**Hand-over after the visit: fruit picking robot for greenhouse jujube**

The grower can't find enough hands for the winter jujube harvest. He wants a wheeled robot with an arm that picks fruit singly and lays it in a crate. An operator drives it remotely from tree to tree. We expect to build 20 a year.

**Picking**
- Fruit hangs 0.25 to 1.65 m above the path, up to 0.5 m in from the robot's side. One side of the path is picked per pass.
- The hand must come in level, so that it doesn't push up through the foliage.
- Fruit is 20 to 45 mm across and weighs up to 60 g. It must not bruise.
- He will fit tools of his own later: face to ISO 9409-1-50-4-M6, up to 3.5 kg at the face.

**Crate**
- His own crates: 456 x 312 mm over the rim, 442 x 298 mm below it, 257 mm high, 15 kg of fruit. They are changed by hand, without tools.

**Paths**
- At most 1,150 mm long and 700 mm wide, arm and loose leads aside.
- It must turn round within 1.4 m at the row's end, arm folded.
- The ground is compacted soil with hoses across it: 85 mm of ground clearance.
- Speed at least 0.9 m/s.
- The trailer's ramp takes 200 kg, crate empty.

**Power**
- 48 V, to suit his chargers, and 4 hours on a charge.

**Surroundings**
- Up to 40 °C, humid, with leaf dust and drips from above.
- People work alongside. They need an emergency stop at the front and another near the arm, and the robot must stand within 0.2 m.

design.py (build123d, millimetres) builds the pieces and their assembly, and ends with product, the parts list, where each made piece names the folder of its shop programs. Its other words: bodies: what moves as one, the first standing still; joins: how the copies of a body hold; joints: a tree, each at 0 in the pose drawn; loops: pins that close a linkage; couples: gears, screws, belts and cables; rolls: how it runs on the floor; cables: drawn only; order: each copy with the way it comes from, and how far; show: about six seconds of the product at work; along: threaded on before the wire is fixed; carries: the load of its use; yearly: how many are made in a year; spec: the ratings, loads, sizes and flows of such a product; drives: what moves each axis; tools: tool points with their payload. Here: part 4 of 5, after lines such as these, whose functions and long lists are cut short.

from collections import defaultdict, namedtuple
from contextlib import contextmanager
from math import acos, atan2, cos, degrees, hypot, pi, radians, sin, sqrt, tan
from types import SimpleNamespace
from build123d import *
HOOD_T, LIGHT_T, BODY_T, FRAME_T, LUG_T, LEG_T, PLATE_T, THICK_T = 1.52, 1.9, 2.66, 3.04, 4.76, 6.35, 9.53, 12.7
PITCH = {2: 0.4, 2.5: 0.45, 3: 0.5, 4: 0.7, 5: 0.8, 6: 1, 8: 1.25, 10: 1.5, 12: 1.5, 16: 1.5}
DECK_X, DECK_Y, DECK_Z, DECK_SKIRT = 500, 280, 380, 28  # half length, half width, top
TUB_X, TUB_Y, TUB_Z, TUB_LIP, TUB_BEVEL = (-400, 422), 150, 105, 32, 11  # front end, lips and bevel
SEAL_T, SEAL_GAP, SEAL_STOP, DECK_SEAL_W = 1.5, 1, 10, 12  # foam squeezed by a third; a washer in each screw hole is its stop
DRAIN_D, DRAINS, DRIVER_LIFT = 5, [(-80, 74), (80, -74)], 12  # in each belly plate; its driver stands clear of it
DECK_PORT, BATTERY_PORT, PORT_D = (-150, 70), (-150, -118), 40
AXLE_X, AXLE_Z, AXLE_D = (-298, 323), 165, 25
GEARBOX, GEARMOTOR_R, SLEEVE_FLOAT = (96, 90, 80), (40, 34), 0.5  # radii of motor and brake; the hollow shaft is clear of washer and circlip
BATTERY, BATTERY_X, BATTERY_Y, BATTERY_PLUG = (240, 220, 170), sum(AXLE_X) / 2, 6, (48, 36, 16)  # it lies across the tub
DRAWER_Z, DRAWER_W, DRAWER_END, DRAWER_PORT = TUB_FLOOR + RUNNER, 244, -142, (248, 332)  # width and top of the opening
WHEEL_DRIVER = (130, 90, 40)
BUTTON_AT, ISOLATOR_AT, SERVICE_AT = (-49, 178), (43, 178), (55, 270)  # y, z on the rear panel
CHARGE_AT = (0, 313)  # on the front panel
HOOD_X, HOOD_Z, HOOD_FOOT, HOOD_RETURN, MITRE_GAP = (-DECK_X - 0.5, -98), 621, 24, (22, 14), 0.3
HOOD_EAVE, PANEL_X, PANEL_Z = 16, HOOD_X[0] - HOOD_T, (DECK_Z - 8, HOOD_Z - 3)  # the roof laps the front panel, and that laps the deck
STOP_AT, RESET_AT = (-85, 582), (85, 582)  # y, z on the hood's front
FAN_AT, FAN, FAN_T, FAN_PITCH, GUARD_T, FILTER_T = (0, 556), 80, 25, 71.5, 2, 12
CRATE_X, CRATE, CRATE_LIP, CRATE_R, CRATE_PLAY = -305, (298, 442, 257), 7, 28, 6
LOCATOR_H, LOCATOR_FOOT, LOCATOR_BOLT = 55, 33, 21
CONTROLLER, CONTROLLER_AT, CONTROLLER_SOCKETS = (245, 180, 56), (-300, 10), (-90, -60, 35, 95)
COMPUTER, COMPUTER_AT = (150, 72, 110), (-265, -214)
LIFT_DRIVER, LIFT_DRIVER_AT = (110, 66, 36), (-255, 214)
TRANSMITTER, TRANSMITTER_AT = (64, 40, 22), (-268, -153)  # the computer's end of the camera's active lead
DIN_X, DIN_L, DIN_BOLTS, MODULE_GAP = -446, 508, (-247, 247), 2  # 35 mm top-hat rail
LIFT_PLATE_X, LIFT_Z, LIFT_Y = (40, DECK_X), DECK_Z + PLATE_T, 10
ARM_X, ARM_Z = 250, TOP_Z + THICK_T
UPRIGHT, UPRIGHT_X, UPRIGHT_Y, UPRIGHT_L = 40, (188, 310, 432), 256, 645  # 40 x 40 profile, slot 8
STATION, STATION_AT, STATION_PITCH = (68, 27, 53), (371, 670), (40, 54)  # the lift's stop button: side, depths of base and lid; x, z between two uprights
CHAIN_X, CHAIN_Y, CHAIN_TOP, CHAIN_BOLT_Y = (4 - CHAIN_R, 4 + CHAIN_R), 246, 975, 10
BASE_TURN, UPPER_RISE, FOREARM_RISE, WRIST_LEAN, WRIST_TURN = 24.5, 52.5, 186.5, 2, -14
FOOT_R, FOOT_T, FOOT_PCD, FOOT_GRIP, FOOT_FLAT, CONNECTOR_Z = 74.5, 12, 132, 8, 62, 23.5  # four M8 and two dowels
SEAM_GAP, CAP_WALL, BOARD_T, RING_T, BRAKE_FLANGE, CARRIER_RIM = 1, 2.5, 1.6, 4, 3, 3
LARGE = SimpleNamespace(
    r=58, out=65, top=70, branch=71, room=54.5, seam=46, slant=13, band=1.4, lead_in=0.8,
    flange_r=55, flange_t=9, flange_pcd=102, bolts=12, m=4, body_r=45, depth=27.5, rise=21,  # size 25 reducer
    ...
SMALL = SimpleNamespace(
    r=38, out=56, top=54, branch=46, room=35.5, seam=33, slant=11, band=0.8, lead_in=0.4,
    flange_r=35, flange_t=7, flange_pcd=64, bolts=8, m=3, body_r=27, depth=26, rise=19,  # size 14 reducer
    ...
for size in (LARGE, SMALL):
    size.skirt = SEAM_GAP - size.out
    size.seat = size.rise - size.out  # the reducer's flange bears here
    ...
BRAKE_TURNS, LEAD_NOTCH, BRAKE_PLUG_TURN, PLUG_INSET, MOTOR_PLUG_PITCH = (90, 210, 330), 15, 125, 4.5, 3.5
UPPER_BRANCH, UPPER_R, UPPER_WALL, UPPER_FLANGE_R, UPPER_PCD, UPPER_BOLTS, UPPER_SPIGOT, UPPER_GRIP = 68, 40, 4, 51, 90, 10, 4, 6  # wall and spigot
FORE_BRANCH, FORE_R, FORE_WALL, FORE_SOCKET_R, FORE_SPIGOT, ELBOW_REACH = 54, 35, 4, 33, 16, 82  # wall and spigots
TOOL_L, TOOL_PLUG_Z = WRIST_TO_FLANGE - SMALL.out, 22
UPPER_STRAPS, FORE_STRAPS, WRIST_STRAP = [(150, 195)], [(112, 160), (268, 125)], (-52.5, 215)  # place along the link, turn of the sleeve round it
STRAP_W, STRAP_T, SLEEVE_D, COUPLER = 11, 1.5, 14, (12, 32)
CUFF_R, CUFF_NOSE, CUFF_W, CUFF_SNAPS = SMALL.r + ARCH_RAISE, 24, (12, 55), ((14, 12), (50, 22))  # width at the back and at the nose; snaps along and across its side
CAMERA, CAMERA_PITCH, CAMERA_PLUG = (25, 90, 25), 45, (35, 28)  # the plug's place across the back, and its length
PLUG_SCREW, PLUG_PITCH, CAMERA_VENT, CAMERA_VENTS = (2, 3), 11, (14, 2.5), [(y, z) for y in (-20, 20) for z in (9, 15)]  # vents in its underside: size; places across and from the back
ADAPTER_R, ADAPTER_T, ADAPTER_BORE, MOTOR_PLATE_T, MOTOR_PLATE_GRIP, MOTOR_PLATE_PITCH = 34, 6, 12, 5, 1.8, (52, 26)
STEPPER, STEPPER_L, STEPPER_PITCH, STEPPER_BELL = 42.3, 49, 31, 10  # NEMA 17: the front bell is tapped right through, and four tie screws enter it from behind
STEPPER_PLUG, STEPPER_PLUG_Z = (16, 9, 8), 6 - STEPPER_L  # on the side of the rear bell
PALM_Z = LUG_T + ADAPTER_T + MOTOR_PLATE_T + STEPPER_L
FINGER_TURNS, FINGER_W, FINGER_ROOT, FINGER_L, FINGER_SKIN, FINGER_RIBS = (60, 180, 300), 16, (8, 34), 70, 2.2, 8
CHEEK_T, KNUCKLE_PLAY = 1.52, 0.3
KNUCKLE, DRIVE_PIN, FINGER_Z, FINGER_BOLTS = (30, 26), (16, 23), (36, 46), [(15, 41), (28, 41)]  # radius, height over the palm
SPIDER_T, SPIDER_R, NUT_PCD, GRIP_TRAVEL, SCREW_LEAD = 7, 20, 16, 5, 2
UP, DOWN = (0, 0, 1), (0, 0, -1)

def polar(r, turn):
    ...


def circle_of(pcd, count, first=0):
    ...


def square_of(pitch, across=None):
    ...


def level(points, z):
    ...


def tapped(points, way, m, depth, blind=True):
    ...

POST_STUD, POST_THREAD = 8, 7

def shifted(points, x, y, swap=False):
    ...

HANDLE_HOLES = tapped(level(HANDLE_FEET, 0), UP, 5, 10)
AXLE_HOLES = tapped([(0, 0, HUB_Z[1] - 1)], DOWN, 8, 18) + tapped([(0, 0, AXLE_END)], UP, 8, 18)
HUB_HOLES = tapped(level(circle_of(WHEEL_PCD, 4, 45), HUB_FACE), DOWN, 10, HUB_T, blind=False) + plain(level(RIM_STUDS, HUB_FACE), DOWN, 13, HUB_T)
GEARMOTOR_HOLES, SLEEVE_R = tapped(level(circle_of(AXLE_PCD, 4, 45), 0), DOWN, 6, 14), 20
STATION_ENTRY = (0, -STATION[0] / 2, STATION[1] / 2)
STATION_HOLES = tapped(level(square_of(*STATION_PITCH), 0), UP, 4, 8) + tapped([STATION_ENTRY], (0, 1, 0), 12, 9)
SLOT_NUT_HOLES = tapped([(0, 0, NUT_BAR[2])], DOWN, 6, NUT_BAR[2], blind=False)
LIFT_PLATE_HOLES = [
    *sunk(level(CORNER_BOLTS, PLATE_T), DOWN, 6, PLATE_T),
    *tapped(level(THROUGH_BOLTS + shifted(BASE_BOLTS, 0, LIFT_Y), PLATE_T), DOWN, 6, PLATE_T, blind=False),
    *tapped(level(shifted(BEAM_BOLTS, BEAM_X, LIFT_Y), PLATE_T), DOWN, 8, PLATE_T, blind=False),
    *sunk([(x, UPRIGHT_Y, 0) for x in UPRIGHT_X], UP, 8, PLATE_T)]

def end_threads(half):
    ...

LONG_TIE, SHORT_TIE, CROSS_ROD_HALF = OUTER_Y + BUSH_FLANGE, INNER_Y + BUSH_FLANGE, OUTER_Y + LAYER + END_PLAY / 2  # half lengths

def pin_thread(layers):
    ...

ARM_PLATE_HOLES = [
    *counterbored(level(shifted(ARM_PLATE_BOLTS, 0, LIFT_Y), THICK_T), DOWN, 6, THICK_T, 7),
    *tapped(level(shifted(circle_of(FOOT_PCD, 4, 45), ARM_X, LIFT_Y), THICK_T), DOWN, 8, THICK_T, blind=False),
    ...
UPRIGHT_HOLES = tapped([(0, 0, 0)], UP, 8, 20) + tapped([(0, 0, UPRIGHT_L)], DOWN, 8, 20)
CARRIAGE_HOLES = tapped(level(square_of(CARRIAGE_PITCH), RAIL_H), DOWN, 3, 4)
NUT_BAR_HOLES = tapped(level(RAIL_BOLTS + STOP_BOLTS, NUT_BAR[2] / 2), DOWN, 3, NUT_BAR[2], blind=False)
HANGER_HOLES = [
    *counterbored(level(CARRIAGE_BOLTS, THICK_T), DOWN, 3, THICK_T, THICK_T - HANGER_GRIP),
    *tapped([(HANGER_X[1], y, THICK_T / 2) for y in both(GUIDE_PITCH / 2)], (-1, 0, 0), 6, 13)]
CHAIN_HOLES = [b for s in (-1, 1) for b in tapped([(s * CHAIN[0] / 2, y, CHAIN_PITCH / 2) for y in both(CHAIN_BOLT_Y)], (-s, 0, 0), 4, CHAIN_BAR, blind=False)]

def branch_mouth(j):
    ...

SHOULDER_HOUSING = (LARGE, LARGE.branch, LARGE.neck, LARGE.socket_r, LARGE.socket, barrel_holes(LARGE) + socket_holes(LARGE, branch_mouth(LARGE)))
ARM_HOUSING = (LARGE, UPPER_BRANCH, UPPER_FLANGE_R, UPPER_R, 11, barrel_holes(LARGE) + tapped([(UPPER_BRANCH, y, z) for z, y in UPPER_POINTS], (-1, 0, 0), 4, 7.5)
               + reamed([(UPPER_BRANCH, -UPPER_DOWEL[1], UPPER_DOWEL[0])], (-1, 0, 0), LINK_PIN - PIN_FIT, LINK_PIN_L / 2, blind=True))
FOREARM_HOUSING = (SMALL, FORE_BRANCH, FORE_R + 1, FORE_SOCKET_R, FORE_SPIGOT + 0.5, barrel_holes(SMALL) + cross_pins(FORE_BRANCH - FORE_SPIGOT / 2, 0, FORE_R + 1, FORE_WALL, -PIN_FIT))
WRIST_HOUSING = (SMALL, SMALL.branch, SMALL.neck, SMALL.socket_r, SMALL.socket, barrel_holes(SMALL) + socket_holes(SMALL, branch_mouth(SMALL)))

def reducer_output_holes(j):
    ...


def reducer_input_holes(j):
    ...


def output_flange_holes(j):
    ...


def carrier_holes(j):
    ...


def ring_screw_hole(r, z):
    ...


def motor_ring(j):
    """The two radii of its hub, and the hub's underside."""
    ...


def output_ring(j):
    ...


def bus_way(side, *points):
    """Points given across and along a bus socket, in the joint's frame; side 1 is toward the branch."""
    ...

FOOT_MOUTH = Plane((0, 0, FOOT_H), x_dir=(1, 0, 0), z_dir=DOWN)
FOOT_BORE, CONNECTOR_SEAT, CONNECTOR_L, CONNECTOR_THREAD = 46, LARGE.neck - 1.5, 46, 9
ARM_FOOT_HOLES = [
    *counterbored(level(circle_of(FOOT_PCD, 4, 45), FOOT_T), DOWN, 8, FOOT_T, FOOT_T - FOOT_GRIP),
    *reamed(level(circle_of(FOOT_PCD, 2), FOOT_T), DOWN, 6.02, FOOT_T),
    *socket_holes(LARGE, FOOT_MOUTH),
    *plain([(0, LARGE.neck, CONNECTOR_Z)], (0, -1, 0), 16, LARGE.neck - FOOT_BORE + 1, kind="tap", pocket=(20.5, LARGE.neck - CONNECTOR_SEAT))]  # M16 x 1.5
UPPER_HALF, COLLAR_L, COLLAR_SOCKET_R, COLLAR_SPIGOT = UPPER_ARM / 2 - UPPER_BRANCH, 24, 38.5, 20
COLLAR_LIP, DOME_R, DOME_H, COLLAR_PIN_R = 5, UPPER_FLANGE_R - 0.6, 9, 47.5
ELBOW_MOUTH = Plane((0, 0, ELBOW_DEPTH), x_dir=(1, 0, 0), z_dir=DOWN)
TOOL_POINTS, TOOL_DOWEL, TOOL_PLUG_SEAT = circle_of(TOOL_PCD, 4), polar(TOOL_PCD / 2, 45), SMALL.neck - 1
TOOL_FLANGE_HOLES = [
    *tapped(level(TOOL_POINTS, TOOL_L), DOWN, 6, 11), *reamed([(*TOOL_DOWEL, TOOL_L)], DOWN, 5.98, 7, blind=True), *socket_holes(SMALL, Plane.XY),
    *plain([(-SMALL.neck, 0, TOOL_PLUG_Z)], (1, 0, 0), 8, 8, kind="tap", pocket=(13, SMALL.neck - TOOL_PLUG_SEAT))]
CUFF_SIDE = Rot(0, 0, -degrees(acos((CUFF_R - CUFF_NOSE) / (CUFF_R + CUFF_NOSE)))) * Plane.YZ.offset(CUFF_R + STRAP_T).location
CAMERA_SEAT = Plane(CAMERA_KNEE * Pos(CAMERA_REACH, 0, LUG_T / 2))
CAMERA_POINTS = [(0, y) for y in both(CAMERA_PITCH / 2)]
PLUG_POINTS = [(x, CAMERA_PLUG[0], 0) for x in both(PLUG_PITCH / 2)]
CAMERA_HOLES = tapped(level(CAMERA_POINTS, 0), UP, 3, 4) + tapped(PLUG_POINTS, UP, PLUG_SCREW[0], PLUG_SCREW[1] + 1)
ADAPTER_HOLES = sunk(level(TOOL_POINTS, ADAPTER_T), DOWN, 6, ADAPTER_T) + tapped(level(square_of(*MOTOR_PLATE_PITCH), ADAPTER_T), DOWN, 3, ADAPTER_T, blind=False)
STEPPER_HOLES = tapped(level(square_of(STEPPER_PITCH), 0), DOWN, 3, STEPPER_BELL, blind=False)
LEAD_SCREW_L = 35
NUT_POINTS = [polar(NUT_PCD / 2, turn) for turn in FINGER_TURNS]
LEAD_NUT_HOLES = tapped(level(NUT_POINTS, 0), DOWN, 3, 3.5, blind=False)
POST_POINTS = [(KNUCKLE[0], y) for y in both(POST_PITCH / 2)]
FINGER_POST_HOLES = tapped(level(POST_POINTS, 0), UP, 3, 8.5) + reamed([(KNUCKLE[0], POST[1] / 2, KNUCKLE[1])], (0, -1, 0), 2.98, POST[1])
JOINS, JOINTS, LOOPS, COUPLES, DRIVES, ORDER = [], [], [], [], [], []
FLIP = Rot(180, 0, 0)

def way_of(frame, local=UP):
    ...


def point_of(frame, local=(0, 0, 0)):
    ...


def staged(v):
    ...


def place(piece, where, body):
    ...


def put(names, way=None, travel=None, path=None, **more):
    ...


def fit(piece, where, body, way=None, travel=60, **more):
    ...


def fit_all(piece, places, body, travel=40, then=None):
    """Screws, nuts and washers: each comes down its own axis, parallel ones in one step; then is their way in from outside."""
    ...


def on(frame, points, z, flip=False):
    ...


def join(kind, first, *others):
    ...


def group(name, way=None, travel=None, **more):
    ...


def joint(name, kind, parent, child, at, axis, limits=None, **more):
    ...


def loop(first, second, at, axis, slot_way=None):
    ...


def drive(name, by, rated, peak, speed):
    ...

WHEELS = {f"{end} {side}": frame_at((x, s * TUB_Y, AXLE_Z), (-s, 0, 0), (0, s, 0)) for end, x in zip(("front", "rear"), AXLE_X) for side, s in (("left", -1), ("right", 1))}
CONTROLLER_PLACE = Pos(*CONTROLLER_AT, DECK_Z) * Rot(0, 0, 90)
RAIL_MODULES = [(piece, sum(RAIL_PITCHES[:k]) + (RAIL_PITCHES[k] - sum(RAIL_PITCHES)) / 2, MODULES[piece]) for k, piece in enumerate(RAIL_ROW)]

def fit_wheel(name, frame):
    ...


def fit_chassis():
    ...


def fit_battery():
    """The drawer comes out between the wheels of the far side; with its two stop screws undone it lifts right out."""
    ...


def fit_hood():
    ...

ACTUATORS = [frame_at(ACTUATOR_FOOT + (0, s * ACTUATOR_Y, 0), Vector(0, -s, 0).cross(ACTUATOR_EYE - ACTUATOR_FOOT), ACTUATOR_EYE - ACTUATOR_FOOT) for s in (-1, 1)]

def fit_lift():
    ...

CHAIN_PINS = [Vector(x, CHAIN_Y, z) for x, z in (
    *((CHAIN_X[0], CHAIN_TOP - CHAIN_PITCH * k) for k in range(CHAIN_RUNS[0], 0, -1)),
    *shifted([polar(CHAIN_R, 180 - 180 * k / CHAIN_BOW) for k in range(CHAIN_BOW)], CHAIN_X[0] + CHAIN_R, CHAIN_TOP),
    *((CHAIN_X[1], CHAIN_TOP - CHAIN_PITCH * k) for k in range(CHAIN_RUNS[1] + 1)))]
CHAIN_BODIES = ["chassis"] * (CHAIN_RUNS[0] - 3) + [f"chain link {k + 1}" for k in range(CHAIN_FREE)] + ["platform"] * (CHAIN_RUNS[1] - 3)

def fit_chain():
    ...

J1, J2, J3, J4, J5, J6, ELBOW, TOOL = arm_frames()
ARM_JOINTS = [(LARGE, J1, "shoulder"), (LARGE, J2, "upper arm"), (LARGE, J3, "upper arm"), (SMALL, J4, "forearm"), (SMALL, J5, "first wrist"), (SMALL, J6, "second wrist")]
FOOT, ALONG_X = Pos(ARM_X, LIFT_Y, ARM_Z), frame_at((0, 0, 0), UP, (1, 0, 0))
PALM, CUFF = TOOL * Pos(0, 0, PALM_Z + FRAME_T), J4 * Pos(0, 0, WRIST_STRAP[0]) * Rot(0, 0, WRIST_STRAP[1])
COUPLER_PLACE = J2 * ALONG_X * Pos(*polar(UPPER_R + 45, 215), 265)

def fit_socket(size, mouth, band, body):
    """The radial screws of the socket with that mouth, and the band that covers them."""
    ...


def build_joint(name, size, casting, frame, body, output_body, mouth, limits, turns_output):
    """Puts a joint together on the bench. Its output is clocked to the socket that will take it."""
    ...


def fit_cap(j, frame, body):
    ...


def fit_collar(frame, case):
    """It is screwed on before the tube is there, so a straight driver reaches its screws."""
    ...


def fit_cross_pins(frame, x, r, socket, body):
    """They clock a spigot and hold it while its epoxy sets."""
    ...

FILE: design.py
def fit_arm():
    full, fold = [-360, 360], FOREARM_RISE - UPPER_RISE  # each joint's own range; the controller also keeps the arm off lift, uprights and itself
    join("press", "Arm plate-1", *fit_all("Dowel 6x20", on(FOOT, circle_of(FOOT_PCD, 2), -10), "platform"))
    with group("arm foot", UP, 60):
        carrier = fit("Arm foot", FOOT, "platform")
        fit_all("Arm connector", [FOOT * Pos(0, CONNECTOR_SEAT, CONNECTOR_Z) * Rot(-90, 0, 0)], "platform")
    fit_all("Cap screw M8x20", on(FOOT, circle_of(FOOT_PCD, 4, 45), FOOT_GRIP), "platform", 60)
    mouth = FOOT * FOOT_MOUTH.location
    for name, casting, frame, body, below in (("base", "Shoulder housing", J1, "shoulder", "platform"), ("shoulder", "Arm housing", J2, "upper arm", "shoulder")):
        with group(name + " joint", way_of(frame), 40):
            case = build_joint(name, "Large", casting, frame, body, below, mouth, full, turns_output=False)
        fit_socket("Large", mouth, carrier, below)
        carrier, mouth = case, frame * branch_mouth(LARGE).location
    collars = [fit_collar(J2, case)]
    tube = fit("Upper tube", J2 * Pos(UPPER_BRANCH + COLLAR_L, 0, 0) * ALONG_X, "upper arm", way_of(J2, (1, 0, 0)), 40)
    mouth = ELBOW * ELBOW_MOUTH.location
    with group("elbow joint", way_of(J2, (1, 0, 0)), 40):
        collars.append(fit_collar(J3, build_joint("elbow", "Large", "Arm housing", J3, "upper arm", "forearm", mouth, [-160 - fold, 160 - fold], turns_output=True)))
    join("glue", tube, *collars)
    for frame, collar in zip((J2, J3), collars):
        fit_cross_pins(frame, UPPER_BRANCH + COLLAR_L - COLLAR_SPIGOT / 2, COLLAR_PIN_R, collar, "upper arm")
    elbow = fit("Elbow", ELBOW, "forearm", way_of(ELBOW, DOWN), 30)
    fit_socket("Large", mouth, elbow, "forearm")
    tube = fit("Forearm tube", ELBOW * Pos(ELBOW_REACH, 0, 0) * ALONG_X, "forearm", way_of(ELBOW, (1, 0, 0)))
    mouths = [J5 * branch_mouth(SMALL).location, J6 * branch_mouth(SMALL).location, TOOL * Pos(0, 0, -TOOL_L)]
    links = ["forearm", "first wrist", "second wrist", "hand"]
    for k, frame in enumerate((J4, J5, J6)):
        with group(f"wrist {k + 1} joint", way_of(frame, (-1, 0, 0)), 30):
            case = build_joint(f"wrist {k + 1}", "Small", "Wrist housing" if k else "Forearm housing", frame, links[k], links[k + 1], mouths[k], full, turns_output=True)
        if k:
            fit_socket("Small", mouths[k - 1], case, links[k])
        else:
            join("glue", tube, elbow, case)  # epoxy on both spigots
            fit_cross_pins(ELBOW, ELBOW_REACH - FORE_SPIGOT / 2, FORE_R + 0.5, elbow, "forearm")
            fit_cross_pins(J4, FORE_BRANCH - FORE_SPIGOT / 2, FORE_R + 0.5, case, "forearm")
    flange = fit("Tool flange", mouths[2], "hand", way_of(TOOL))
    fit_socket("Small", mouths[2], flange, "hand")
    fit_all("Tool plug", [mouths[2] * Pos(-TOOL_PLUG_SEAT, 0, TOOL_PLUG_Z) * Rot(0, -90, 0)], "hand")
    for j, frame, body in ARM_JOINTS:  # the caps go on once the bus is threaded and plugged
        fit_cap(j, frame, body)
    for piece, frame, places, body, holder in (("Upper arm strap", J2, UPPER_STRAPS, "upper arm", "Upper tube-1"), ("Forearm strap", ELBOW, FORE_STRAPS, "forearm", tube)):
        join("tie", holder, *(fit(piece, frame * Pos(x, 0, 0) * ALONG_X * Rot(0, 0, turn), body, in_place="wound") for x, turn in places))
    put(cuff := [place("Wrist strap", CUFF, "forearm"), *(place("Wrist strap snap", where, "forearm") for where in on(CUFF * CUFF_SIDE, CUFF_SNAPS, 0))], in_place="wound")
    join("tie", "Forearm housing-1", cuff[0])
    fit("Lead coupler", COUPLER_PLACE, "upper arm", in_place="threaded")


def fit_gripper():
    out, upright = way_of(TOOL), Rot(90, 0, 0)
    fingers, motor = [PALM * Rot(0, 0, turn) for turn in FINGER_TURNS], TOOL * Pos(0, 0, PALM_Z)
    join("press", "Tool flange-1", *fit_all("Dowel 6x10", on(TOOL, [TOOL_DOWEL], -6), "hand"))
    with group("camera", out, 40):
        fit("Camera bracket", TOOL, "hand")
        put(camera := [place(piece, TOOL * CAMERA_SEAT.location, "hand") for piece in ("Camera", "Camera glass")], out, 40)
        join("glue", *camera)
        fit_all("Cap screw M3x8", on(TOOL * CAMERA_SEAT.location, CAMERA_POINTS, -LUG_T, flip=True), "hand")
        fit("Camera plug", TOOL * CAMERA_SEAT.location, "hand", way_of(TOOL * CAMERA_SEAT.location, DOWN), 20)
    fit("Adapter", TOOL * Pos(0, 0, LUG_T), "hand", out)
    fit_all("Countersunk screw M6x20", on(TOOL, TOOL_POINTS, LUG_T + ADAPTER_T), "hand")
    spider_place = PALM * Pos(0, 0, DRIVE_PIN[1] - SPIDER_T / 2)
    seat = TOOL * Pos(0, 0, LUG_T + ADAPTER_T)
    with group("gripper motor", out, 40):
        put(stepper := [place("Gripper motor", motor, "hand"), place("Gripper lead screw", motor, "lead screw"), place("Gripper plug", motor, "hand")])
        fit("Motor plate", seat, "hand", way_of(TOOL, DOWN))
        fit_all("Cap screw M3x45", on(seat, square_of(STEPPER_PITCH), MOTOR_PLATE_T - MOTOR_PLATE_GRIP, flip=True), "hand", 60)  # in place of the motor's own tie screws
    fit_all("Cap screw M3x10", on(seat, square_of(*MOTOR_PLATE_PITCH), MOTOR_PLATE_T), "hand", 70)
    with group("palm", out, 50):
        fit("Palm", motor, "hand")
        posts = fit_all("Finger post", fingers, "hand")
        fit_all("Cap screw M3x10", [where for frame in fingers for where in on(frame, POST_POINTS, -FRAME_T, flip=True)], "hand")
    fit_all("Washer M3", on(PALM, square_of(STEPPER_PITCH), 0), "hand")
    fit_all("Cap screw M3x8", on(PALM, square_of(STEPPER_PITCH), 0.5), "hand")
    nut = fit("Gripper lead nut", spider_place, "spider", out)
    spider = fit("Spider", spider_place, "spider", out)
    fit_all("Cap screw M3x10", on(spider_place, NUT_POINTS, SPIDER_T), "spider")
    joint("grip", "slide", "hand", "spider", point_of(spider_place), out, [0, GRIP_TRAVEL])
    joint("lead screw", "hinge", "hand", "lead screw", point_of(motor), out)
    COUPLES.append({"follows": "lead screw", "drive": "grip", "ratio": -360 / SCREW_LEAD, "between": [stepper[1], nut], "unit": True})
    drive("grip", stepper[:2], 120, 150, 10)
    for k, (frame, post) in enumerate(zip(fingers, posts), 1):
        body, side, outer = f"finger {k}", frame * upright, FINGER_W / 2 + CHEEK_T
        with group(body, way_of(frame, (1, 0, 0)), 50):
            fit("Finger", side * Pos(0, 0, -FINGER_W / 2), body)
            fit_all("Finger spacer", on(side, FINGER_BOLTS, -FINGER_W / 2), body)  # the screws clamp the cheeks on these, not on the soft finger
            fit("Cheek", side * Pos(0, 0, FINGER_W / 2), body, way_of(side))
            fit("Cheek", side * Pos(0, 0, -outer), body, way_of(side, DOWN))
            fit_all("Button screw M3x25", on(side, FINGER_BOLTS, outer), body)
            fit_all("Lock nut M3", on(side, FINGER_BOLTS, -outer, flip=True), body)
        join("press", post, *fit_all("Dowel 3x20", on(side, [KNUCKLE], -10), "hand", 24))
        join("press", spider, *fit_all("Dowel 3x20", on(side, [DRIVE_PIN], -10), "spider", 24))
        joint(body, "hinge", "hand", body, point_of(side, (*KNUCKLE, 0)), way_of(side))
        loop(body, "spider", point_of(side, (*DRIVE_PIN, 0)), way_of(side), way_of(side, (1, 0, 0)))


fit_chassis()
fit_lift()
fit_hood()
ROLLING = [fit_wheel(name, frame) for name, frame in WHEELS.items()]
fit_arm()
fit_gripper()
fit_chain()
fit_battery()
join("rests", "Hood-1", fit("Crate", Pos(CRATE_X, 0, HOOD_Z), "chassis", path=[(0, 0, LOCATOR_H + 5), (0, -500, 0)]))


# ================================================================ cables
CABLES = []
SLEEVE_START = (COMPUTER_AT[0] - 35, COMPUTER_AT[1] - 14, DECK_Z + COMPUTER[2])
MAIN_LEAD, DRIVER_LEAD = 8, 10  # 16 mm2, and 2 x 6 mm2
RED, DARK, BLUE, YELLOW, SLATE = (f"{colour} rubber" for colour in ("red", "black", "#2a78d0", "yellow", "#8d9199"))


def wire(d, finish, *way, bend=None):
    """A cable along corner points, rounded to its bend radius; a body's name stands before the points that it carries."""
    body, corners = "chassis", []
    for item in way:
        if isinstance(item, str):
            body = item
        else:
            corners.append((body, Vector(item)))
    runs = [b[1] - a[1] for a, b in zip(corners, corners[1:])]
    room = [run.length * (0.95 if k in (0, len(runs) - 1) else 0.5) for k, run in enumerate(runs)]
    marks = [(*corners[0], runs[0].normalized())]
    for k, (body, corner) in enumerate(corners[1:-1]):
        a, b = runs[k].normalized(), runs[k + 1].normalized()
        reach = min((bend or 3.6 * d) * tan(radians(a.get_angle(b)) / 2), room[k], room[k + 1])
        for at, heading in ((corner - a * reach, a), (corner + b * reach, b)):
            if (at - marks[-1][1]).length > 0.5:
                marks.append((body, at, heading))
    marks.append((*corners[-1], runs[-1].normalized()))
    CABLES.append({"d": d, "finish": finish, "through": [[body, staged(at), staged(heading)] for body, at, heading in marks]})


def inside(frame, *points):
    return [point_of(frame, p) for p in points]


def terminal(module, end, side):
    """On a rail module: end -1 is toward the hood's front, side -1 toward the near side."""
    _, y, (width, height) = RAIL_MODULES[module]
    return DIN_X + 33 * end, y + side * width / 4, DECK_Z + height - 26


def transmitter(k):
    return TRANSMITTER_AT[0] + 18 * k, TRANSMITTER_AT[1] + 5, DECK_Z + TRANSMITTER[2]


def hop(a, b, z):
    return a, (*a[:2], z), (*b[:2], z), b


def wire_chassis():
    fuses, branch, breaker, first, second, relay, rail_24, rail_12, terminals, chopper = range(len(RAIL_MODULES))
    port = shifted(circle_of(21, 8), *DECK_PORT) + shifted(circle_of(12, 2, 90), *BATTERY_PORT)
    driver_top, computer_top, lift_top = TUB_Z - SEAL_GAP - BODY_T + DRIVER_LIFT + WHEEL_DRIVER[2], DECK_Z + COMPUTER[2], DECK_Z + LIFT_DRIVER[2]
    isolator, (y, z) = TUB_X[1] + BODY_T - 44, ISOLATOR_AT

    def rise(k, low, high, end):
        return (*port[k], low), (*port[k], high), (*end[:2], high), end

    def computer(k):
        return COMPUTER_AT[0] - 60 + 20 * k, COMPUTER_AT[1] + 30, computer_top

    def lift(k):
        return LIFT_DRIVER_AT[0] - 40 + 25 * k, LIFT_DRIVER_AT[1], lift_top

    def pack(k, *then):
        """From the battery's plug, in a loop that lets the drawer come out far enough to pull it."""
        pole = BATTERY_X + 10 * k
        return level([(pole, BATTERY_Y + BATTERY[0] / 2 - BATTERY_PLUG[0]), (pole, -110 + 18 * abs(k)), *then], DRAWER_Z + BODY_T + BATTERY[2] + BATTERY_PLUG[2] / 2)

    wire(MAIN_LEAD, RED, *pack(1, (130, -92), (170, y + 2)), (170, y + 2, z), (isolator, y - 5, z))
    wire(MAIN_LEAD, RED, (isolator, y + 5, z), (200, y + 12, z), (200, y + 5, 345), *rise(8, 345, 540, terminal(breaker, 1, 1)))
    wire(MAIN_LEAD, DARK, *pack(-1, (-60, -92)), *rise(9, 340, 530, terminal(breaker, 1, -1)))
    wire(5, DARK, *pack(0, (-100, -110), (-210, CHARGE_AT[0])), (TUB_X[0] - BODY_T + 24, *CHARGE_AT))
    for k, x in enumerate(AXLE_X):
        inlet = x + 50 - 100 * k
        wire(DRIVER_LEAD, DARK, (inlet, 14, driver_top), (inlet, 14, 324), *rise(3 - 2 * k, 324, 488 + 12 * k, terminal(terminals, 1, 2 * k - 1)))
        wire(4, BLUE, (inlet, -14, driver_top), (inlet, -14, 329), *rise(4 - 4 * k, 329, 512 + 6 * k, computer(5 + k)))
        wire(4, YELLOW, (inlet, -28, driver_top), (inlet, -28, 329), *rise(5 + 2 * k, 329, 530 + 6 * k, terminal(relay, 1, 1)))  # the safe stop input
        for s in (-1, 1):  # phases, then encoder and brake, to each gear motor
            motor_y = s * (TUB_Y - BODY_T - GEARBOX[2] / 2 - 1)
            for d, shift, high, r in ((7, 0, 250, GEARMOTOR_R[0]), (5, 25, 340, GEARMOTOR_R[1])):
                wire(d, DARK, (x + shift, s * 38, driver_top), (x + shift, s * 22, 190), (x, s * 22, high), (x, motor_y - s * r, high))
    button = TUB_X[1] + BODY_T - 32, *BUTTON_AT
    wire(4, DARK, button, (370, *BUTTON_AT), (370, BUTTON_AT[0], 338), (-140, BUTTON_AT[0], 338), *rise(6, 338, 570, computer(3)))
    wire(5, DARK, *rise(2, 340, 550, computer(4))[:0:-1], (*port[2], 395), (*port[2], 340), (250, SERVICE_AT[0], 340), (372, *SERVICE_AT), (TUB_X[1] + BODY_T - 24, *SERVICE_AT), bend=90)
    links = [(MAIN_LEAD, RED, (breaker, -1, 1), (first, -1, 1), 484), (MAIN_LEAD, RED, (first, 1, 1), (second, 1, 1), 484),
             (MAIN_LEAD, RED, (second, -1, 1), (terminals, -1, -1), 496), (MAIN_LEAD, DARK, (breaker, -1, -1), (terminals, -1, 1), 506),
             (6, RED, (breaker, -1, 1), (branch, 1, -1), 470), (4, RED, (branch, -1, -1), (rail_24, 1, -1), 508),
             (4, DARK, (terminals, -1, 1), (rail_12, 1, 1), 495), (5, DARK, (rail_24, -1, 1), (rail_12, -1, 1), 483),
             (4, RED, (rail_24, 1, 1), (fuses, -1, -1), 516), (4, DARK, (fuses, 1, 1), (relay, 1, -1), 549),
             (3, DARK, (relay, 1, -1), (first, 1, -1), 494), (3, DARK, (relay, 1, -1), (second, -1, -1), 500), (6, DARK, (terminals, 1, 1), (chopper, 1, 1), 492)]
    for d, colour, start, end, high in links:
        wire(d, colour, *hop(terminal(*start), terminal(*end), high))
    wire(5, DARK, *hop(terminal(rail_12, 1, -1), computer(0), 522))
    wire(4, DARK, *hop(terminal(rail_12, 1, -1), transmitter(0), 480))
    wire(4, BLUE, *hop(computer(2), transmitter(-1), 512))
    wire(4, DARK, *hop(terminal(relay, 1, -1), (SLEEVE_START[0] - 14, *SLEEVE_START[1:]), 556))  # 24 V for the gripper, to the tool port where the sleeve begins
    wire(5, DARK, *hop(terminal(relay, 1, 1), lift(0), 520))
    wire(4, BLUE, *hop(computer(1), lift(1), 580))
    wire(7, DARK, terminal(terminals, 1, 1), (-400, 165, 470), (-110, 165, 470), *socket_way(3, 70)[::-1])
    for (y, z), depth, end in ((STOP_AT, 47, terminal(relay, 1, -1)), (RESET_AT, 32, terminal(relay, 1, 1))):
        wire(4, YELLOW, (PANEL_X + depth, y, z), (end[0], y, z), (*end[:2], z), end)
    (x, z), end = STATION_AT, terminal(relay, 1, 1)
    y = UPRIGHT_Y - UPRIGHT / 2 + STATION_ENTRY[2]
    wire(5, YELLOW, (x, y, z + STATION_ENTRY[1] + 13), (x, y, 430), (350, 214, LIFT_Z + 3), (-140, 214, LIFT_Z + 3), (-140, 214, 592), (*end[:2], 592), end)
    wire(4, YELLOW, *inside(CONTROLLER_PLACE, *((-70, -CONTROLLER[1] / 2 - out, high) for out, high in ((12, 15), (40, 15), (40, 185)))), (*end[:2], DECK_Z + 185), end)
    x, end = PANEL_X + HOOD_T + FAN_T / 2, terminal(fuses, 1, -1)
    wire(3, DARK, (x, -FAN / 2, FAN_AT[1]), (x, -FAN, FAN_AT[1]), (*end[:2], FAN_AT[1]), end)
    for k, frame in enumerate(ACTUATORS):
        s = 2 * k - 1
        wire(5, DARK, lift(2 + k), (*lift(2 + k)[:2], 462), (-20, LIFT_Y + 110 + 10 * s, 462), (130, LIFT_Y + 110 * s, 455), (190, LIFT_Y + 125 * s, 400), (260, LIFT_Y + 135 * s, 410),
             "actuators", *inside(frame, (0, -55, 34), (0, -19, 34)), bend=40)


def socket_way(k, reach=40):
    """Out of one of the arm controller's round sockets."""
    y = -CONTROLLER[1] / 2 - 16
    return inside(CONTROLLER_PLACE, (CONTROLLER_SOCKETS[k], y, 36), (CONTROLLER_SOCKETS[k], y - reach, 36))


def tube_way(j, shift):
    """From the board's inner socket, straight through its plug, in a bow over the cable tube's rim, and down the tube."""
    low, high, bow = j.board_z + BOARD_T + j.plug_z, j.top - 3.3 - j.wire / 2, j.plug_y[0] - 5 * j.wire - shift
    y = j.tube[0] - j.wire - 0.3
    return [*bus_way(-1, (j.plug_x + shift, j.plug_y[1], low), (j.plug_x + shift, bow, low), (-shift, bow, high), (-shift, y, high), (-shift, y, 0)), (shift, 0, j.seat)]


def window_way(j, shift):
    """From the board's outer socket, straight through its plug, over the board's flat, down the cable way, and out along the branch."""
    low, bow, x = j.board_z + BOARD_T + j.plug_z, j.plug_y[0] - 4.5 * j.wire + shift, (j.way_floor + j.room) / 2
    return [*bus_way(1, (j.plug_x + shift, j.plug_y[1], low), (j.plug_x + shift, bow, low)), (x, shift, j.brake_z + 2), (x, shift, 0), (j.branch - 1, shift, 0)]


def wire_arm():
    chain = [item for body, a, b in zip(CHAIN_BODIES, CHAIN_PINS, CHAIN_PINS[1:]) if "link" in body for item in (body, (a + b) / 2)]
    high, foot = ARM_Z + CONNECTOR_Z, (CHAIN_X[0], CHAIN_Y, DECK_Z + 5)
    wire(6, DARK, *socket_way(0, 70), (-85, -40, DECK_Z + 5), (-85, 170, DECK_Z + 5), (-135, CHAIN_Y, DECK_Z + 5), foot, *chain, "platform", (CHAIN_X[1], CHAIN_Y, 760), (135, CHAIN_Y - 20, 760),
         (135, CHAIN_Y - 25, high + 25), (ARM_X, 190, high + 10), (ARM_X, 140, high), point_of(FOOT, (0, CONNECTOR_SEAT + CONNECTOR_L, CONNECTOR_Z)))
    for k, colour in zip((-1, 0, 1), (RED, BLUE, DARK)):  # 48 V, the CAN pair and 0 V from board to board
        def leg_of(route, index, side=1):
            j, frame, body = ARM_JOINTS[index]
            return body, inside(frame, *route(j, side * k * (j.wire + 0.1)))

        def span(first, second, *between):
            wire(ARM_JOINTS[second[1]][0].wire, colour, leg_of(*first)[0], *leg_of(*first)[1], *between, leg_of(*second)[0], *leg_of(*second)[1][::-1])

        wire(LARGE.wire, colour, "shoulder", *leg_of(tube_way, 0)[1], "platform", *inside(FOOT, *((3 * k, y, CONNECTOR_Z) for y in (0, CONNECTOR_SEAT - CONNECTOR_THREAD))))
        span((window_way, 0), (tube_way, 1))
        span((window_way, 1), (window_way, 2, -1))
        span((tube_way, 2), (window_way, 3), "forearm", point_of(ELBOW, (0, -2 * k, 0)))
        span((tube_way, 3), (window_way, 4))
        span((tube_way, 4), (window_way, 5))
    wire(SMALL.wire, BLUE, "second wrist", *inside(J6, *tube_way(SMALL, 0)), "hand", *inside(TOOL, *((x, 0, TOOL_PLUG_Z - TOOL_L) for x in (0, 6 - TOOL_PLUG_SEAT))))
    for j, frame, body in ARM_JOINTS:  # phases and brake leads, to plugs under the board
        plug = j.board_r - PLUG_INSET
        for k, colour in zip((-1, 0, 1), (RED, YELLOW, DARK)):
            wire(j.lead, colour, body, *inside(frame, *((k * MOTOR_PLUG_PITCH, -plug, z) for z in (j.stator_z + j.stack + j.winding, j.board_z))))
        for y, colour in ((-1, RED), (1, DARK)):
            z = j.brake_z + 6.5
            wire(1, colour, body, *inside(frame * Rot(0, 0, BRAKE_PLUG_TURN), (j.brake_r, y, z), (plug, y, z), (plug, y, j.board_z)))


def coil(frame, r, length, turns):
    return inside(frame, *[(*polar(r, 60 * k), length * k / (6 * turns)) for k in range(6 * turns + 1)])


def wire_tool():
    """The leads of camera and gripper come up in a sleeve, and run beside it outside the arm."""
    def beside(frame, r, x, turn, off=0):
        return point_of(frame, (*polar(r + SLEEVE_D / 2 + 0.5 + off, turn), x))

    def strapped(frame, r, straps, lead=30):
        return [beside(frame, r, x + STRAP_W / 2 + along, turn) for x, turn in straps for along in (-lead, lead)]

    lying, (wrap_z, wrap_turn), upper, fore = ARM_Z + SLEEVE_D / 2 + 0.5, WRIST_STRAP, J2 * ALONG_X, ELBOW * ALONG_X
    behind_foot, spare = (200, 125, lying + 45), level([(-350, -95), (-350, 110), (-230, 110), (-230, -100)], DECK_Z + CONTROLLER[2] + SLEEVE_D / 2 + 1)

    def along_upper_arm(side=0):
        """The sleeve's way, or that of a lead on one side of it."""
        return ["upper arm", *strapped(upper, UPPER_R - 4.9 * abs(side), [(x, at + 14 * side) for x, at in UPPER_STRAPS]), beside(upper, UPPER_R, 260, 190 + 7 * side, 50)]

    def along_forearm(side=0):
        off, turn = -4.9 * abs(side), 14 * side
        along = [[(x, at + turn)] for x, at in FORE_STRAPS]
        return ["forearm", *inside(ELBOW, (10 * side - 30, 70, -45), (10 + 10 * side, -15, -58)), *strapped(fore, FORE_R + off, along[0]), beside(fore, FORE_R + off, 195, 142 + turn, 3), *strapped(fore, FORE_R + off, along[1]),
                *inside(J4, (26, -53, 42 + 10 * side), (-40 - 7 * side, -46, 34 + 7 * side))]

    # No clip holds the sleeve before the upper arm: lift and base draw on the spare loop that lies on the arm controller
    sleeved = [(*SLEEVE_START[:2], 600), (-350, -140, 600), *spare, (-135, -215, 455), (-35, -225, 440), (50, -222, 525), (90, -215, 610), (103, -203, 705), (124, -198, lying + 6),
               "platform", (138, -80, lying), (132, 60, lying), behind_foot]
    wire(SLEEVE_D, SLATE, SLEEVE_START, *sleeved, (320, 115, lying + 40), (360, 20, 900), *along_upper_arm(), *along_forearm(), *(beside(J4, CUFF_R, z, wrap_turn) for z in (0, wrap_z + 30)), bend=60)
    # The camera's lead has 700 mm to spare for the three wrist joints, in a spring coil inside the cuff
    wire(4, DARK, *hop(transmitter(1), SLEEVE_START, 505)[:-1], *sleeved, (280, 95, lying + 45), (385, 65, lying + 15), (385, 45, 900), *along_upper_arm(-1), *along_forearm(-1),
         *coil(CUFF * Pos(CUFF_R + CUFF_NOSE + 7, 0, 38) * FLIP, 16, 36, 8), point_of(CUFF, (CUFF_R + CUFF_NOSE + 15, -22, -18)),
         "hand", *inside(TOOL * CAMERA_SEAT.location, *((0, CAMERA_PLUG[0], -CAMERA_PLUG[1] - out) for out in (20, 0))), bend=60)
    top, foot = Vector(point_of(J5, (58, 62, -8))), Vector(point_of(J5, (68, 56, -68)))
    turns, half = coil(Plane(top, z_dir=foot - top).location, 17, (foot - top).length, 9), COUPLER[1] / 2
    wire(4.5, BLUE, "upper arm", beside(upper, UPPER_R, 95, UPPER_STRAPS[0][1], 10), *along_upper_arm(1)[:-1], *inside(COUPLER_PLACE, (0, 0, -half - 15), (0, 0, half + 15)),
         *along_forearm(1), *(beside(J4, CUFF_R - 4.9, z, wrap_turn - 14) for z in (-22, wrap_z - 2)), beside(J4, SMALL.r - 2, wrap_z - 36, wrap_turn - 24), "first wrist", *turns, bend=60)
    wire(4.5, "white plastic", "first wrist", turns[-1], "hand", *inside(TOOL, (5, 70, -5), (0, 60, PALM_Z + STEPPER_PLUG_Z), (0, STEPPER / 2 + STEPPER_PLUG[1], PALM_Z + STEPPER_PLUG_Z)), bend=20)


def wire_service_leads():
    """Network and pendant leads: they arch out of the hood, and their free ends lie over the crate's rim."""
    wire(4, BLUE, (COMPUTER_AT[0] + COMPUTER[0] / 2, -195, 480), (-120, -195, 480), (-90, -130, 620), (-90, -40, 535), (-90, 120, 530), *socket_way(2, 75)[::-1], bend=60)
    for k, (colour, reach, crown) in enumerate(((BLUE, -4, 935), (DARK, -12, 922), (DARK, -20, 910), (DARK, -28, 900))):
        y = 25 + 12 * k
        start = inside(CONTROLLER_PLACE, (-20 * k, -CONTROLLER[1] / 2 - 12, 15))[0]
        wire(4.5, colour, start, (-60, *start[1:]), (reach - 10, y + 50, 600), (reach, y + 50, crown - 70), (-85, y, crown), (-175, y - 70, HOOD_Z + CRATE[2] + 5), bend=110)


wire_chassis()
wire_arm()
wire_tool()
wire_service_leads()


# ================================================================ parts list
SHEET, STEEL, STRONG, STAINLESS, ALLOY, CAST = "steel DC01", "mild steel S235", "structural steel S355", "stainless steel 303", "aluminium 6061-T6", "aluminium A356"
BLACK, WHITE, GREY, BRIGHT = "black paint", "white paint", "#d9dce0 paint", "aluminium"
TYRE = "lugged pneumatic tyre 13x5.00-6 with inner tube and capped valve"
GEARMOTOR = "right-angle brushless gear motor 48 V 500 W, 3000 rpm, hypoid 50 to 1, 70 N m, bore 25, with encoder and brake"
ACTUATOR = "electric linear actuator 24 V, 1500 N, 6 mm/s, stroke 150, side motor, with Hall pulses"
BATTERY_PACK = "LiFePO4 battery pack 48 V 30 Ah, 15 cells, with 100 A protection board, thermistor, 100 A fuse, 10 A charging fuse and keyed socket"
GUIDE = "profile rail and carriage miniature 15, long, 520 long, 6.37 kN"
ARM_CONTROLLER = "robot arm controller 48 V DC, output limited to 10 A, CAN and Ethernet"
STOP_BUTTON = "emergency stop switch 22 mm, 40 mm mushroom, twist release, 2 NC, 24 V 3 A"
STOP_STATION = "emergency stop station 68 x 68, 40 mm mushroom, twist release, 2 NC, 24 V 3 A"
LARGE_REDUCER = "strain wave reducer, high-torque hollow unit 25, flange 110, 100 to 1, 140 N m average, 204 N m peak, bore 29"
SMALL_REDUCER = "strain wave reducer, high-torque hollow unit 14, flange 70, 100 to 1, 14 N m average, 36 N m peak, bore 14"
LARGE_MOTOR = "frameless torque motor 85 x 18, bore 51, 1.9 N m, 2400 rpm, 48 V"
SMALL_MOTOR = "frameless torque motor 60 x 10, bore 33, 0.5 N m, 48 V"
LARGE_BRAKE = "thin spring-applied brake 1.5 N m, 48 V, bore 30"
SMALL_BRAKE = "thin spring-applied brake 0.4 N m, 48 V, bore 17"
WHEEL_BEARING = "deep groove ball bearing 6005 sealed, 25 x 47 x 12, clearance C3, 10.1 kN"  # both rings are pressed, which takes up the wider clearance
THIN_BEARING = "thin section bearing 30 x 42 x 7, radial, clearance C3, 2.9 kN"
SMALL_BEARING = "thin section bearing 17 x 26 x 5, radial, clearance C3, 2.2 kN"
DEPTH_CAMERA = "stereo depth camera 90 x 25 x 25, USB 3 socket with locking threads, 5 V 3.5 W"
CAMERA_LEAD = "active optical USB 3 lead, high-flex, 5 m, 24 AWG cores for 12 V, with receiver and 5 V 1 A regulator in its screw-locked plug"
WRIST_CUFF = "fabric cable cuff 55 x 340 with two snaps"
GRIPPER_MOTOR = "lead screw stepper motor 17 x 34, Tr8 x 2, 35 long, with closed-loop driver 24 V 1.3 A in its aluminium rear bell"
STANDARDS = {"Cap screw": "ISO4762", "Button screw": "ISO7380", "Countersunk screw": "ISO10642", "Hexagon bolt": "ISO4017"}
BLACK_SCREWS = ("Cap screw M6x20", "Cap screw M6x30", "Cap screw M8x12", "Cap screw M8x20", "Cap screw M6x16", "Cap screw M4x12", "Button screw M4x10")


def threads(bores=(), male=(), female=(), studs=False):
    cut = [{"male": studs, "d": b.d, "pitch": PITCH[b.d], "from": b.at, "to": tuple(Vector(b.at) + Vector(b.way) * b.depth)} for b in bores if b.kind == "tap"]
    axial = [{"male": outside, "d": d, "pitch": pitch, "from": (0, 0, z0), "to": (0, 0, z1)} for outside, rows in ((True, male), (False, female)) for d, pitch, z0, z1 in rows]
    return {"threads": cut + axial} if cut or axial else {}


def made(material, finish, bores=()):
    return {"material": material, "finish": finish, **threads(bores)}


def bought(name, material, finish, grams, bores=(), **more):
    return {"bought": name, "material": material, "finish": finish, "grams": grams, **threads(bores, **more)}


def standoff(j, length):
    m = j.small_m
    return bought(f"hexagon standoff, male and female, M{m} x {length}, stud {POST_STUD}", "brass", "nickel", round(0.007 * j.post_flats**2 * length, 1),
                  male=[(m, PITCH[m], 0, -POST_STUD)], female=[(m, PITCH[m], length, length - POST_THREAD)])

def fastener(name):
    kind, _, size = name.rpartition(" ")
    return {"bought": f"{STANDARDS[kind]} {size}", "finish": "blackened steel" if name in BLACK_SCREWS else "stainless steel"}


PIECES = {
    "Tub": made(STEEL, BLACK),
    "Gusset": made(STEEL, BLACK),
    "Runner": made(STEEL, BLACK),
    "Drawer keeper": made(STEEL, BLACK),
    "Battery drawer": made(STEEL, BLACK),
    "Drawer front": made(STEEL, BLACK),
    "Drawer gasket": made("foam", "black rubber"),
    "Drawer handle": bought("bow handle 120 x 45, rod 10, M5", "aluminium", "black paint", 40, HANDLE_HOLES),
    "Belly plate": made(STEEL, BLACK),
    "Belly gasket": made("foam", "black rubber"),
    "Front panel": made(STEEL, BLACK),
    "Rear panel": made(STEEL, BLACK),
    "Kick strip": made(STEEL, BLACK),
    "Cross tube": made(STEEL, BLACK),
    "Deck": made(STEEL, BLACK),
    "Deck seal": made("foam", "black rubber"),
    "Axle housing": made(ALLOY, BRIGHT),
    "Axle": made("steel C45", "blackened steel", AXLE_HOLES),
    "Hub": made("steel C45", "blackened steel", HUB_HOLES),
    "Outer rim half": made(SHEET, BLACK),
    "Inner rim half": made(SHEET, BLACK),
    "Tyre": bought(TYRE, "rubber NR", "black rubber", 1700),
    "Inner tube": {**bought(TYRE, "butyl rubber", "black rubber", 260), "flexible": True},
    "Axle bearing outer ring": bought(WHEEL_BEARING, "bearing steel", "steel", 54),
    "Axle bearing inner ring": bought(WHEEL_BEARING, "bearing steel", "steel", 26),
    "Axle seal": bought("radial shaft seal 30x47x7 with dust lip", "rubber NBR", "black rubber", 14),
    "Axle circlip": bought("external circlip DIN 471 25x1.2", "spring steel", "blackened steel", 1.9),
    "Key": bought("parallel key DIN 6885 A 8x7x28", "steel C45", "steel", 11.5),
    "Gearmotor": bought(GEARMOTOR, "aluminium", "dark grey paint", 4100, GEARMOTOR_HOLES),
    "Gearmotor sleeve": bought(GEARMOTOR, "steel", "steel", 455),
    "Battery": bought(BATTERY_PACK, "steel", "blue paint", 13500),
    "Battery plug": bought("keyed battery plug 60 V 120 A, contacts for 16 mm2, with charging contacts", "PC", "grey plastic", 70),
    "Charging socket": bought("keyed charging socket 22 mm, 60 V 10 A, with cap", "brass", "black plastic", 40, male=[(22, 1.5, 0, -12)]),
    "Wheel driver": bought("dual brushless motor driver 48 V 2 x 20 A, RS-485, IP65, with brake outputs and a two-channel safe stop input (SS1)", "aluminium", "black paint", 580),
    "Power button": bought("momentary push button 22 mm, 24 V 3 A, blue ring", "stainless steel", "#5b8fd6 plastic", 35, male=[(22, 1.5, 0, -18)]),
    "Reset button": bought("momentary push button 22 mm, 24 V 3 A, blue cap", "stainless steel", "#5b8fd6 plastic", 35, male=[(22, 1.5, 0, -18)]),
    "Isolator": bought("battery isolator switch 22 mm, 60 V 125 A", "PA6", "black plastic", 95, male=[(22, 1.5, 0, -18)]),
    "Panel nut M22": bought("panel nut M22x1.5", "brass", "nickel", 8, female=[(22, 1.5, 0, 5)]),
    "Cable gland": {"bought": "GLAND M12", "finish": "nickel"},
    "Service socket": bought("panel socket 22 mm, 8 poles, IP67, with cap and cable plug", "brass", "black plastic", 40, male=[(22, 1.5, 0, -12)]),
    "Grommet": bought("rubber grommet 40 x 32", "rubber EPDM", "black rubber", 6),
    "Hood": made(SHEET, WHITE),
    "Hood front": made(SHEET, WHITE),
    "Hood seal": made("foam", "black rubber"),
    "End locator": made(SHEET, WHITE),
    "Side locator": made(SHEET, WHITE),
    "Crate": bought("perforated stacking crate 456 x 312 x 257", "PP", "white plastic", 1200),
    "Arm controller": bought(ARM_CONTROLLER, "aluminium", "grey paint", 1950),
    "Arm controller face": bought(ARM_CONTROLLER, "PA6", "black plastic", 80),
    "Computer": bought("industrial computer 12 V 40 W with wireless router, USB 3, RS-485 and a tool port fed with 24 V", "aluminium", "black paint", 1300),
    "Lift controller": bought("synchronising controller for two linear actuators 24 V, cuts out at 2 x 1.5 A", "ABS", "black plastic", 220),
    "Camera transmitter": bought("USB 3 transmitter for an active optical lead, 12 V 6 W, with 1 A fuse", "aluminium", "black paint", 75),
    "Top hat rail": bought(f"top-hat rail EN 60715 35 x 7.5, {DIN_L} long", "steel", "zinc steel", 178),
    "Breaker": bought("two-pole DC circuit breaker 60 V 100 A, rail clip", "PA6", "white plastic", 330),
    "Contactor": bought("DC contactor 60 V 100 A, coil 24 V, rail clip", "PA6", "grey plastic", 460),
    "Safety relay": bought("two-channel safety relay 24 V 6 A with four instant and two delayed contacts, rail clip", "PA6", "yellow plastic", 300),
    "Branch breaker": bought("one-pole DC circuit breaker 60 V 10 A, rail clip", "PA6", "white plastic", 115),
    "Converter 24 V": bought("DC converter 48 V to 24 V 10 A, rail clip", "aluminium", "aluminium", 600),
    "Converter 12 V": bought("DC converter 48 V to 12 V 8 A, rail clip", "aluminium", "aluminium", 420),
    "Terminal block": bought("distribution terminal block 125 A with fuses of 50, 50 and 10 A, rail clip", "PA6", "grey plastic", 260),
    "Fuse block": bought("fuse terminal block 24 V with fuses of 4, 2 and 1 A, rail clip", "PA6", "grey plastic", 60),
    "Brake chopper": bought("shunt regulator 57 V with its resistor 4 ohm, 800 W for 2 s, rail clip", "aluminium", "aluminium", 380),
    "Stop button body": bought(STOP_BUTTON, "PA6", "yellow plastic", 42, male=[(22, 1.5, 0, -13)]),
    "Stop button head": bought(STOP_BUTTON, "PA6", "red plastic", 14),
    "Stop station": bought(STOP_STATION, "PC", "yellow plastic", 125, STATION_HOLES),
    "Stop station head": bought(STOP_STATION, "PA6", "red plastic", 14),
    "Station plate": made(STEEL, "zinc steel"),
    "Slot nut": bought("slot nut M6 for slot 8", "steel", "zinc steel", 8, SLOT_NUT_HOLES),
    "Fan": bought("fan 80 x 25 with closed corners, 24 V 2.4 W", "PBT", "black plastic", 80),
    "Fan guard": bought("finger guard 80 x 80", "ABS", "black plastic", 8),
    "Fan filter": bought("louvred filter grille for an 80 mm opening, with mat and gasket, IP54", "ABS", "white plastic", 38),
    "Lift plate": made(ALLOY, BRIGHT, LIFT_PLATE_HOLES),
    "Lift base": made(STEEL, BLACK),
    "Lift top": made(STEEL, BLACK),
    "Scissor leg": made(STRONG, BLACK),
    "Drive leg": made(STRONG, BLACK),
    "Push bar": made(STRONG, BLACK),
    "Lug": made(STRONG, BLACK),
    "Actuator beam": made(STRONG, "zinc steel"),
    "Long tie": made(STAINLESS, "stainless steel", end_threads(LONG_TIE)),
    "Short tie": made(STAINLESS, "stainless steel", end_threads(SHORT_TIE)),
    "Cross rod": made(STAINLESS, "stainless steel", end_threads(CROSS_ROD_HALF)),
    "Short pin": made(STAINLESS, "stainless steel", pin_thread(2)),
    "Base pin": made(STAINLESS, "stainless steel", pin_thread(2)),
    "Roller pin": made(STAINLESS, "stainless steel", pin_thread(3)),
    "Long pin": made(STAINLESS, "stainless steel", pin_thread(4)),
    "Clevis pin": made(STAINLESS, "stainless steel"),
    "Short spacer": made(STEEL, BLACK),
    "Long spacer": made(STEEL, BLACK),
    "Roller": made("phosphor bronze", "bronze"),
    "Bush": bought("flanged composite bush 10 x 12 x 7, flange 18", "mild steel strip with sintered bronze and PTFE lining", "tin-plated steel", 2.9),
    "Pin washer": bought("large washer ISO 7093 M6x18", "stainless steel", "stainless steel", 2.8),
    "E clip": {"bought": "DIN6799 5"},
    "Actuator": bought(ACTUATOR, "aluminium", "aluminium", 760),
    "Actuator rod": bought(ACTUATOR, "stainless steel", "chrome", 320),
    "Upright": made("aluminium 6063-T6", BRIGHT, UPRIGHT_HOLES),
    "Top tie": made(ALLOY, BRIGHT),
    "Nut bar": made(STEEL, "zinc steel", NUT_BAR_HOLES),
    "Rail stop": made(ALLOY, BRIGHT),
    "Guide rail": bought(GUIDE, "bearing steel", "ground steel", 550),
    "Guide carriage": bought(GUIDE, "bearing steel", "ground steel", 92, CARRIAGE_HOLES),
    "Hanger": made(ALLOY, BRIGHT, HANGER_HOLES),
    "Guide plate": made(ALLOY, BRIGHT),
    "Guide pad": made(ALLOY, BRIGHT),
    "Arm plate": made(ALLOY, BRIGHT, ARM_PLATE_HOLES),
    "Chain foot": made(STEEL, "zinc steel"),
    "Chain arm": made(STEEL, "zinc steel"),
    "Chain link": bought("cable chain link 22 x 42, pitch 30", "PA6", "black plastic", 8),
    "Chain end link": bought("cable chain end link 22 x 42, pitch 30, with M4 inserts", "PA6", "black plastic", 11, CHAIN_HOLES),
    "Arm foot": made(ALLOY, GREY, ARM_FOOT_HOLES),
    "Arm connector": bought("metal circular connector M16, 4 poles, 60 V 16 A, IP67, socket with cable plug", "brass", "nickel", 60, male=[(16, 1.5, 0, -CONNECTOR_THREAD)]),
    "Shoulder housing": made(CAST, GREY, SHOULDER_HOUSING[-1]),
    "Arm housing": made(CAST, GREY, ARM_HOUSING[-1]),
    "Upper tube": made(ALLOY, GREY),
    "Upper collar": made(ALLOY, GREY),
    "Elbow": made(CAST, GREY),
    "Forearm tube": made(ALLOY, GREY),
    "Forearm housing": made(CAST, GREY, FOREARM_HOUSING[-1]),
    "Wrist housing": made(CAST, GREY, WRIST_HOUSING[-1]),
    "Tool flange": made(ALLOY, BRIGHT, TOOL_FLANGE_HOLES),
    "Tool plug": bought("tool connector M8, 4 poles, for the CAN pair, with a 120 ohm terminating cap", "brass", "nickel", 9, male=[(8, 1.25, 0, -6)]),
    "Large cap": made("ASA", GREY),
    "Small cap": made("ASA", GREY),
    "Large cap gasket": made("foam", "#b4b9c4 rubber"),
    "Small cap gasket": made("foam", "#b4b9c4 rubber"),
    "Large tube bush": made("acetal (POM)", "white plastic"),
    "Small tube bush": made("acetal (POM)", "white plastic"),
    "Large output flange": made("aluminium 7075-T6", BRIGHT, output_flange_holes(LARGE)),
    "Small output flange": made("aluminium 7075-T6", BRIGHT, output_flange_holes(SMALL)),
    "Large rotor shaft": made("steel C45", "blackened steel"),
    "Small rotor shaft": made("steel C45", "blackened steel"),
    "Large cable tube": made(ALLOY, BRIGHT),
    "Small cable tube": made(ALLOY, BRIGHT),
    "Large carrier": made(ALLOY, BRIGHT, carrier_holes(LARGE)),
    "Small carrier": made(ALLOY, BRIGHT, carrier_holes(SMALL)),
    "Large driver board": made("FR4", "green"),
    "Small driver board": made("FR4", "green"),
    "Large reducer case": bought(LARGE_REDUCER, "alloy steel", "grey steel", 1350),
    "Small reducer case": bought(SMALL_REDUCER, "alloy steel", "grey steel", 450),
    "Large reducer output": bought(LARGE_REDUCER, "bearing steel", "bright steel", 420, reducer_output_holes(LARGE)),
    "Small reducer output": bought(SMALL_REDUCER, "bearing steel", "bright steel", 142, reducer_output_holes(SMALL)),
    "Large wave generator": bought(LARGE_REDUCER, "alloy steel", "bright steel", 160, reducer_input_holes(LARGE)),
    "Small wave generator": bought(SMALL_REDUCER, "alloy steel", "bright steel", 60, reducer_input_holes(SMALL)),
    "Large stator": bought(LARGE_MOTOR, "laminated steel and copper", "copper", 398),
    "Small stator": bought(SMALL_MOTOR, "laminated steel and copper", "copper", 135),
    "Large rotor": bought(LARGE_MOTOR, "steel ring with neodymium magnets", "nickel", 156),
    "Small rotor": bought(SMALL_MOTOR, "steel ring with neodymium magnets", "nickel", 50),
    "Large rotor bearing outer ring": bought(THIN_BEARING, "bearing steel", "steel", 16),
    "Small rotor bearing outer ring": bought(SMALL_BEARING, "bearing steel", "steel", 5),
    "Large rotor bearing inner ring": bought(THIN_BEARING, "bearing steel", "steel", 10),
    "Small rotor bearing inner ring": bought(SMALL_BEARING, "bearing steel", "steel", 3.2),
    "Large brake": bought(LARGE_BRAKE, "steel", "zinc steel", 240),
    "Small brake": bought(SMALL_BRAKE, "steel", "zinc steel", 85),
    "Large brake disc": bought(LARGE_BRAKE, "steel", "blackened steel", 45),
    "Small brake disc": bought(SMALL_BRAKE, "steel", "blackened steel", 18),
    "Large motor encoder ring": bought("axial nonius encoder ring 44.5, 32 and 31 pole pairs, hub bore 30", "ferrite on steel", "black", 17, ring_screw_hole(*motor_ring(LARGE))),
    "Small motor encoder ring": bought("axial nonius encoder ring 30, 32 and 31 pole pairs, hub bore 17", "ferrite on steel", "black", 9.5, ring_screw_hole(*motor_ring(SMALL))),
    "Large output encoder ring": bought("axial nonius encoder ring 44.5, 32 and 31 pole pairs, hub bore 22", "ferrite on steel", "black", 15, ring_screw_hole(*output_ring(LARGE))),
    "Small output encoder ring": bought("axial nonius encoder ring 30, 32 and 31 pole pairs, hub bore 12", "ferrite on steel", "black", 8, ring_screw_hole(*output_ring(SMALL))),
    "Large cap post": standoff(LARGE, LARGE.cap_post),
    "Small cap post": standoff(SMALL, SMALL.cap_post),
    "Large board post": standoff(LARGE, LARGE.board_post),
    "Small board post": standoff(SMALL, SMALL.board_post),
    "Large joint band": bought("elastic sealing band 113 x 16, with lip", "silicone", "#b4b9c4 rubber", 7),
    "Small joint band": bought("elastic sealing band 74 x 11, with lip", "silicone", "#b4b9c4 rubber", 3),
    "Upper arm strap": bought("hook-and-loop cable strap 11 x 330", "fabric", "#1c56b8 plastic", 3),
    "Wrist strap": bought(WRIST_CUFF, "fabric", "#8d9199 plastic", 9),
    "Wrist strap snap": bought(WRIST_CUFF, "acetal (POM)", "white plastic", 0.3),
    "Forearm strap": bought("hook-and-loop cable strap 11 x 300", "fabric", "#1c56b8 plastic", 3),
    "Lead coupler": bought("moulded in-line cable coupler 12 x 32", "PVC", "#2a78d0 plastic", 4),
    "Camera bracket": made("aluminium 5052-H32", BRIGHT),
    "Camera": bought(DEPTH_CAMERA, "aluminium", "aluminium", 68, CAMERA_HOLES),
    "Camera glass": bought(DEPTH_CAMERA, "glass", "black plastic", 4),
    "Camera plug": {**bought(CAMERA_LEAD, "PVC", "black plastic", 8), **threads(tapped(PLUG_POINTS, UP, *PLUG_SCREW), studs=True)},
    "Adapter": made(ALLOY, BRIGHT, ADAPTER_HOLES),
    "Motor plate": made(ALLOY, BRIGHT),
    "Gripper motor": bought(GRIPPER_MOTOR, "laminated steel", "black paint", 260, STEPPER_HOLES),
    "Gripper plug": bought(GRIPPER_MOTOR, "PA6", "black plastic", 2),
    "Gripper lead screw": bought(GRIPPER_MOTOR, "stainless steel", "steel", 25, male=[(8, SCREW_LEAD, 3, LEAD_SCREW_L)]),
    "Gripper lead nut": bought(GRIPPER_MOTOR, "brass", "brass", 12, LEAD_NUT_HOLES, female=[(8, SCREW_LEAD, -10, 0)]),
    "Palm": made(ALLOY, BRIGHT),
    "Finger post": made(ALLOY, BRIGHT, FINGER_POST_HOLES),
    "Spider": made(ALLOY, BRIGHT),
    "Cheek": made("stainless steel 304", "stainless steel"),
    "Finger": made("TPU", "#2cc4cc plastic"),
    "Finger spacer": bought("aluminium spacer M3 x 16, 6 across", "aluminium", "aluminium", 0.9),
    "Dowel 6x20": {"bought": "ISO2338 6x20"},
    "Dowel 6x10": {"bought": "ISO2338 6x10"},
    "Dowel 4x12": {"bought": "ISO2338 4x12"},
    "Dowel 3x20": {"bought": "ISO2338 3x20"},
    "Dowel 3x8": {"bought": "ISO2338 3x8"},
    "Hub washer": bought("heavy washer M8, 35 x 4", "steel", "blackened steel", 28),
    "Washer M3": {"bought": "ISO7089 M3"},
    "Washer M5": {"bought": "ISO7089 M5"},
    "Washer M10": {"bought": "ISO7089 M10"},
    "Lock nut M3": {"bought": "ISO10511 M3"},
    "Lock nut M4": {"bought": "ISO10511 M4"},
    "Lock nut M5": {"bought": "ISO7040 M5"},
    "Lock nut M6": {"bought": "ISO7040 M6"},
    "Clinch stud M4x12": {"bought": "STUD M4x12"},
    "Clinch stud M5x12": {"bought": "STUD M5x12"},
    "Clinch stud M6x15": {"bought": "STUD M6x15", "finish": BLACK},
    "Clinch standoff M4x12": {"bought": "STANDOFF M4x12"},
    "Set screw M2x3": {"bought": "ISO4026 M2x3"},
    "Clinch nut M4": {"bought": "CLINCH M4"},
    "Clinch nut M5": {"bought": "CLINCH M5"},
    "Clinch nut M6": {"bought": "CLINCH M6"},
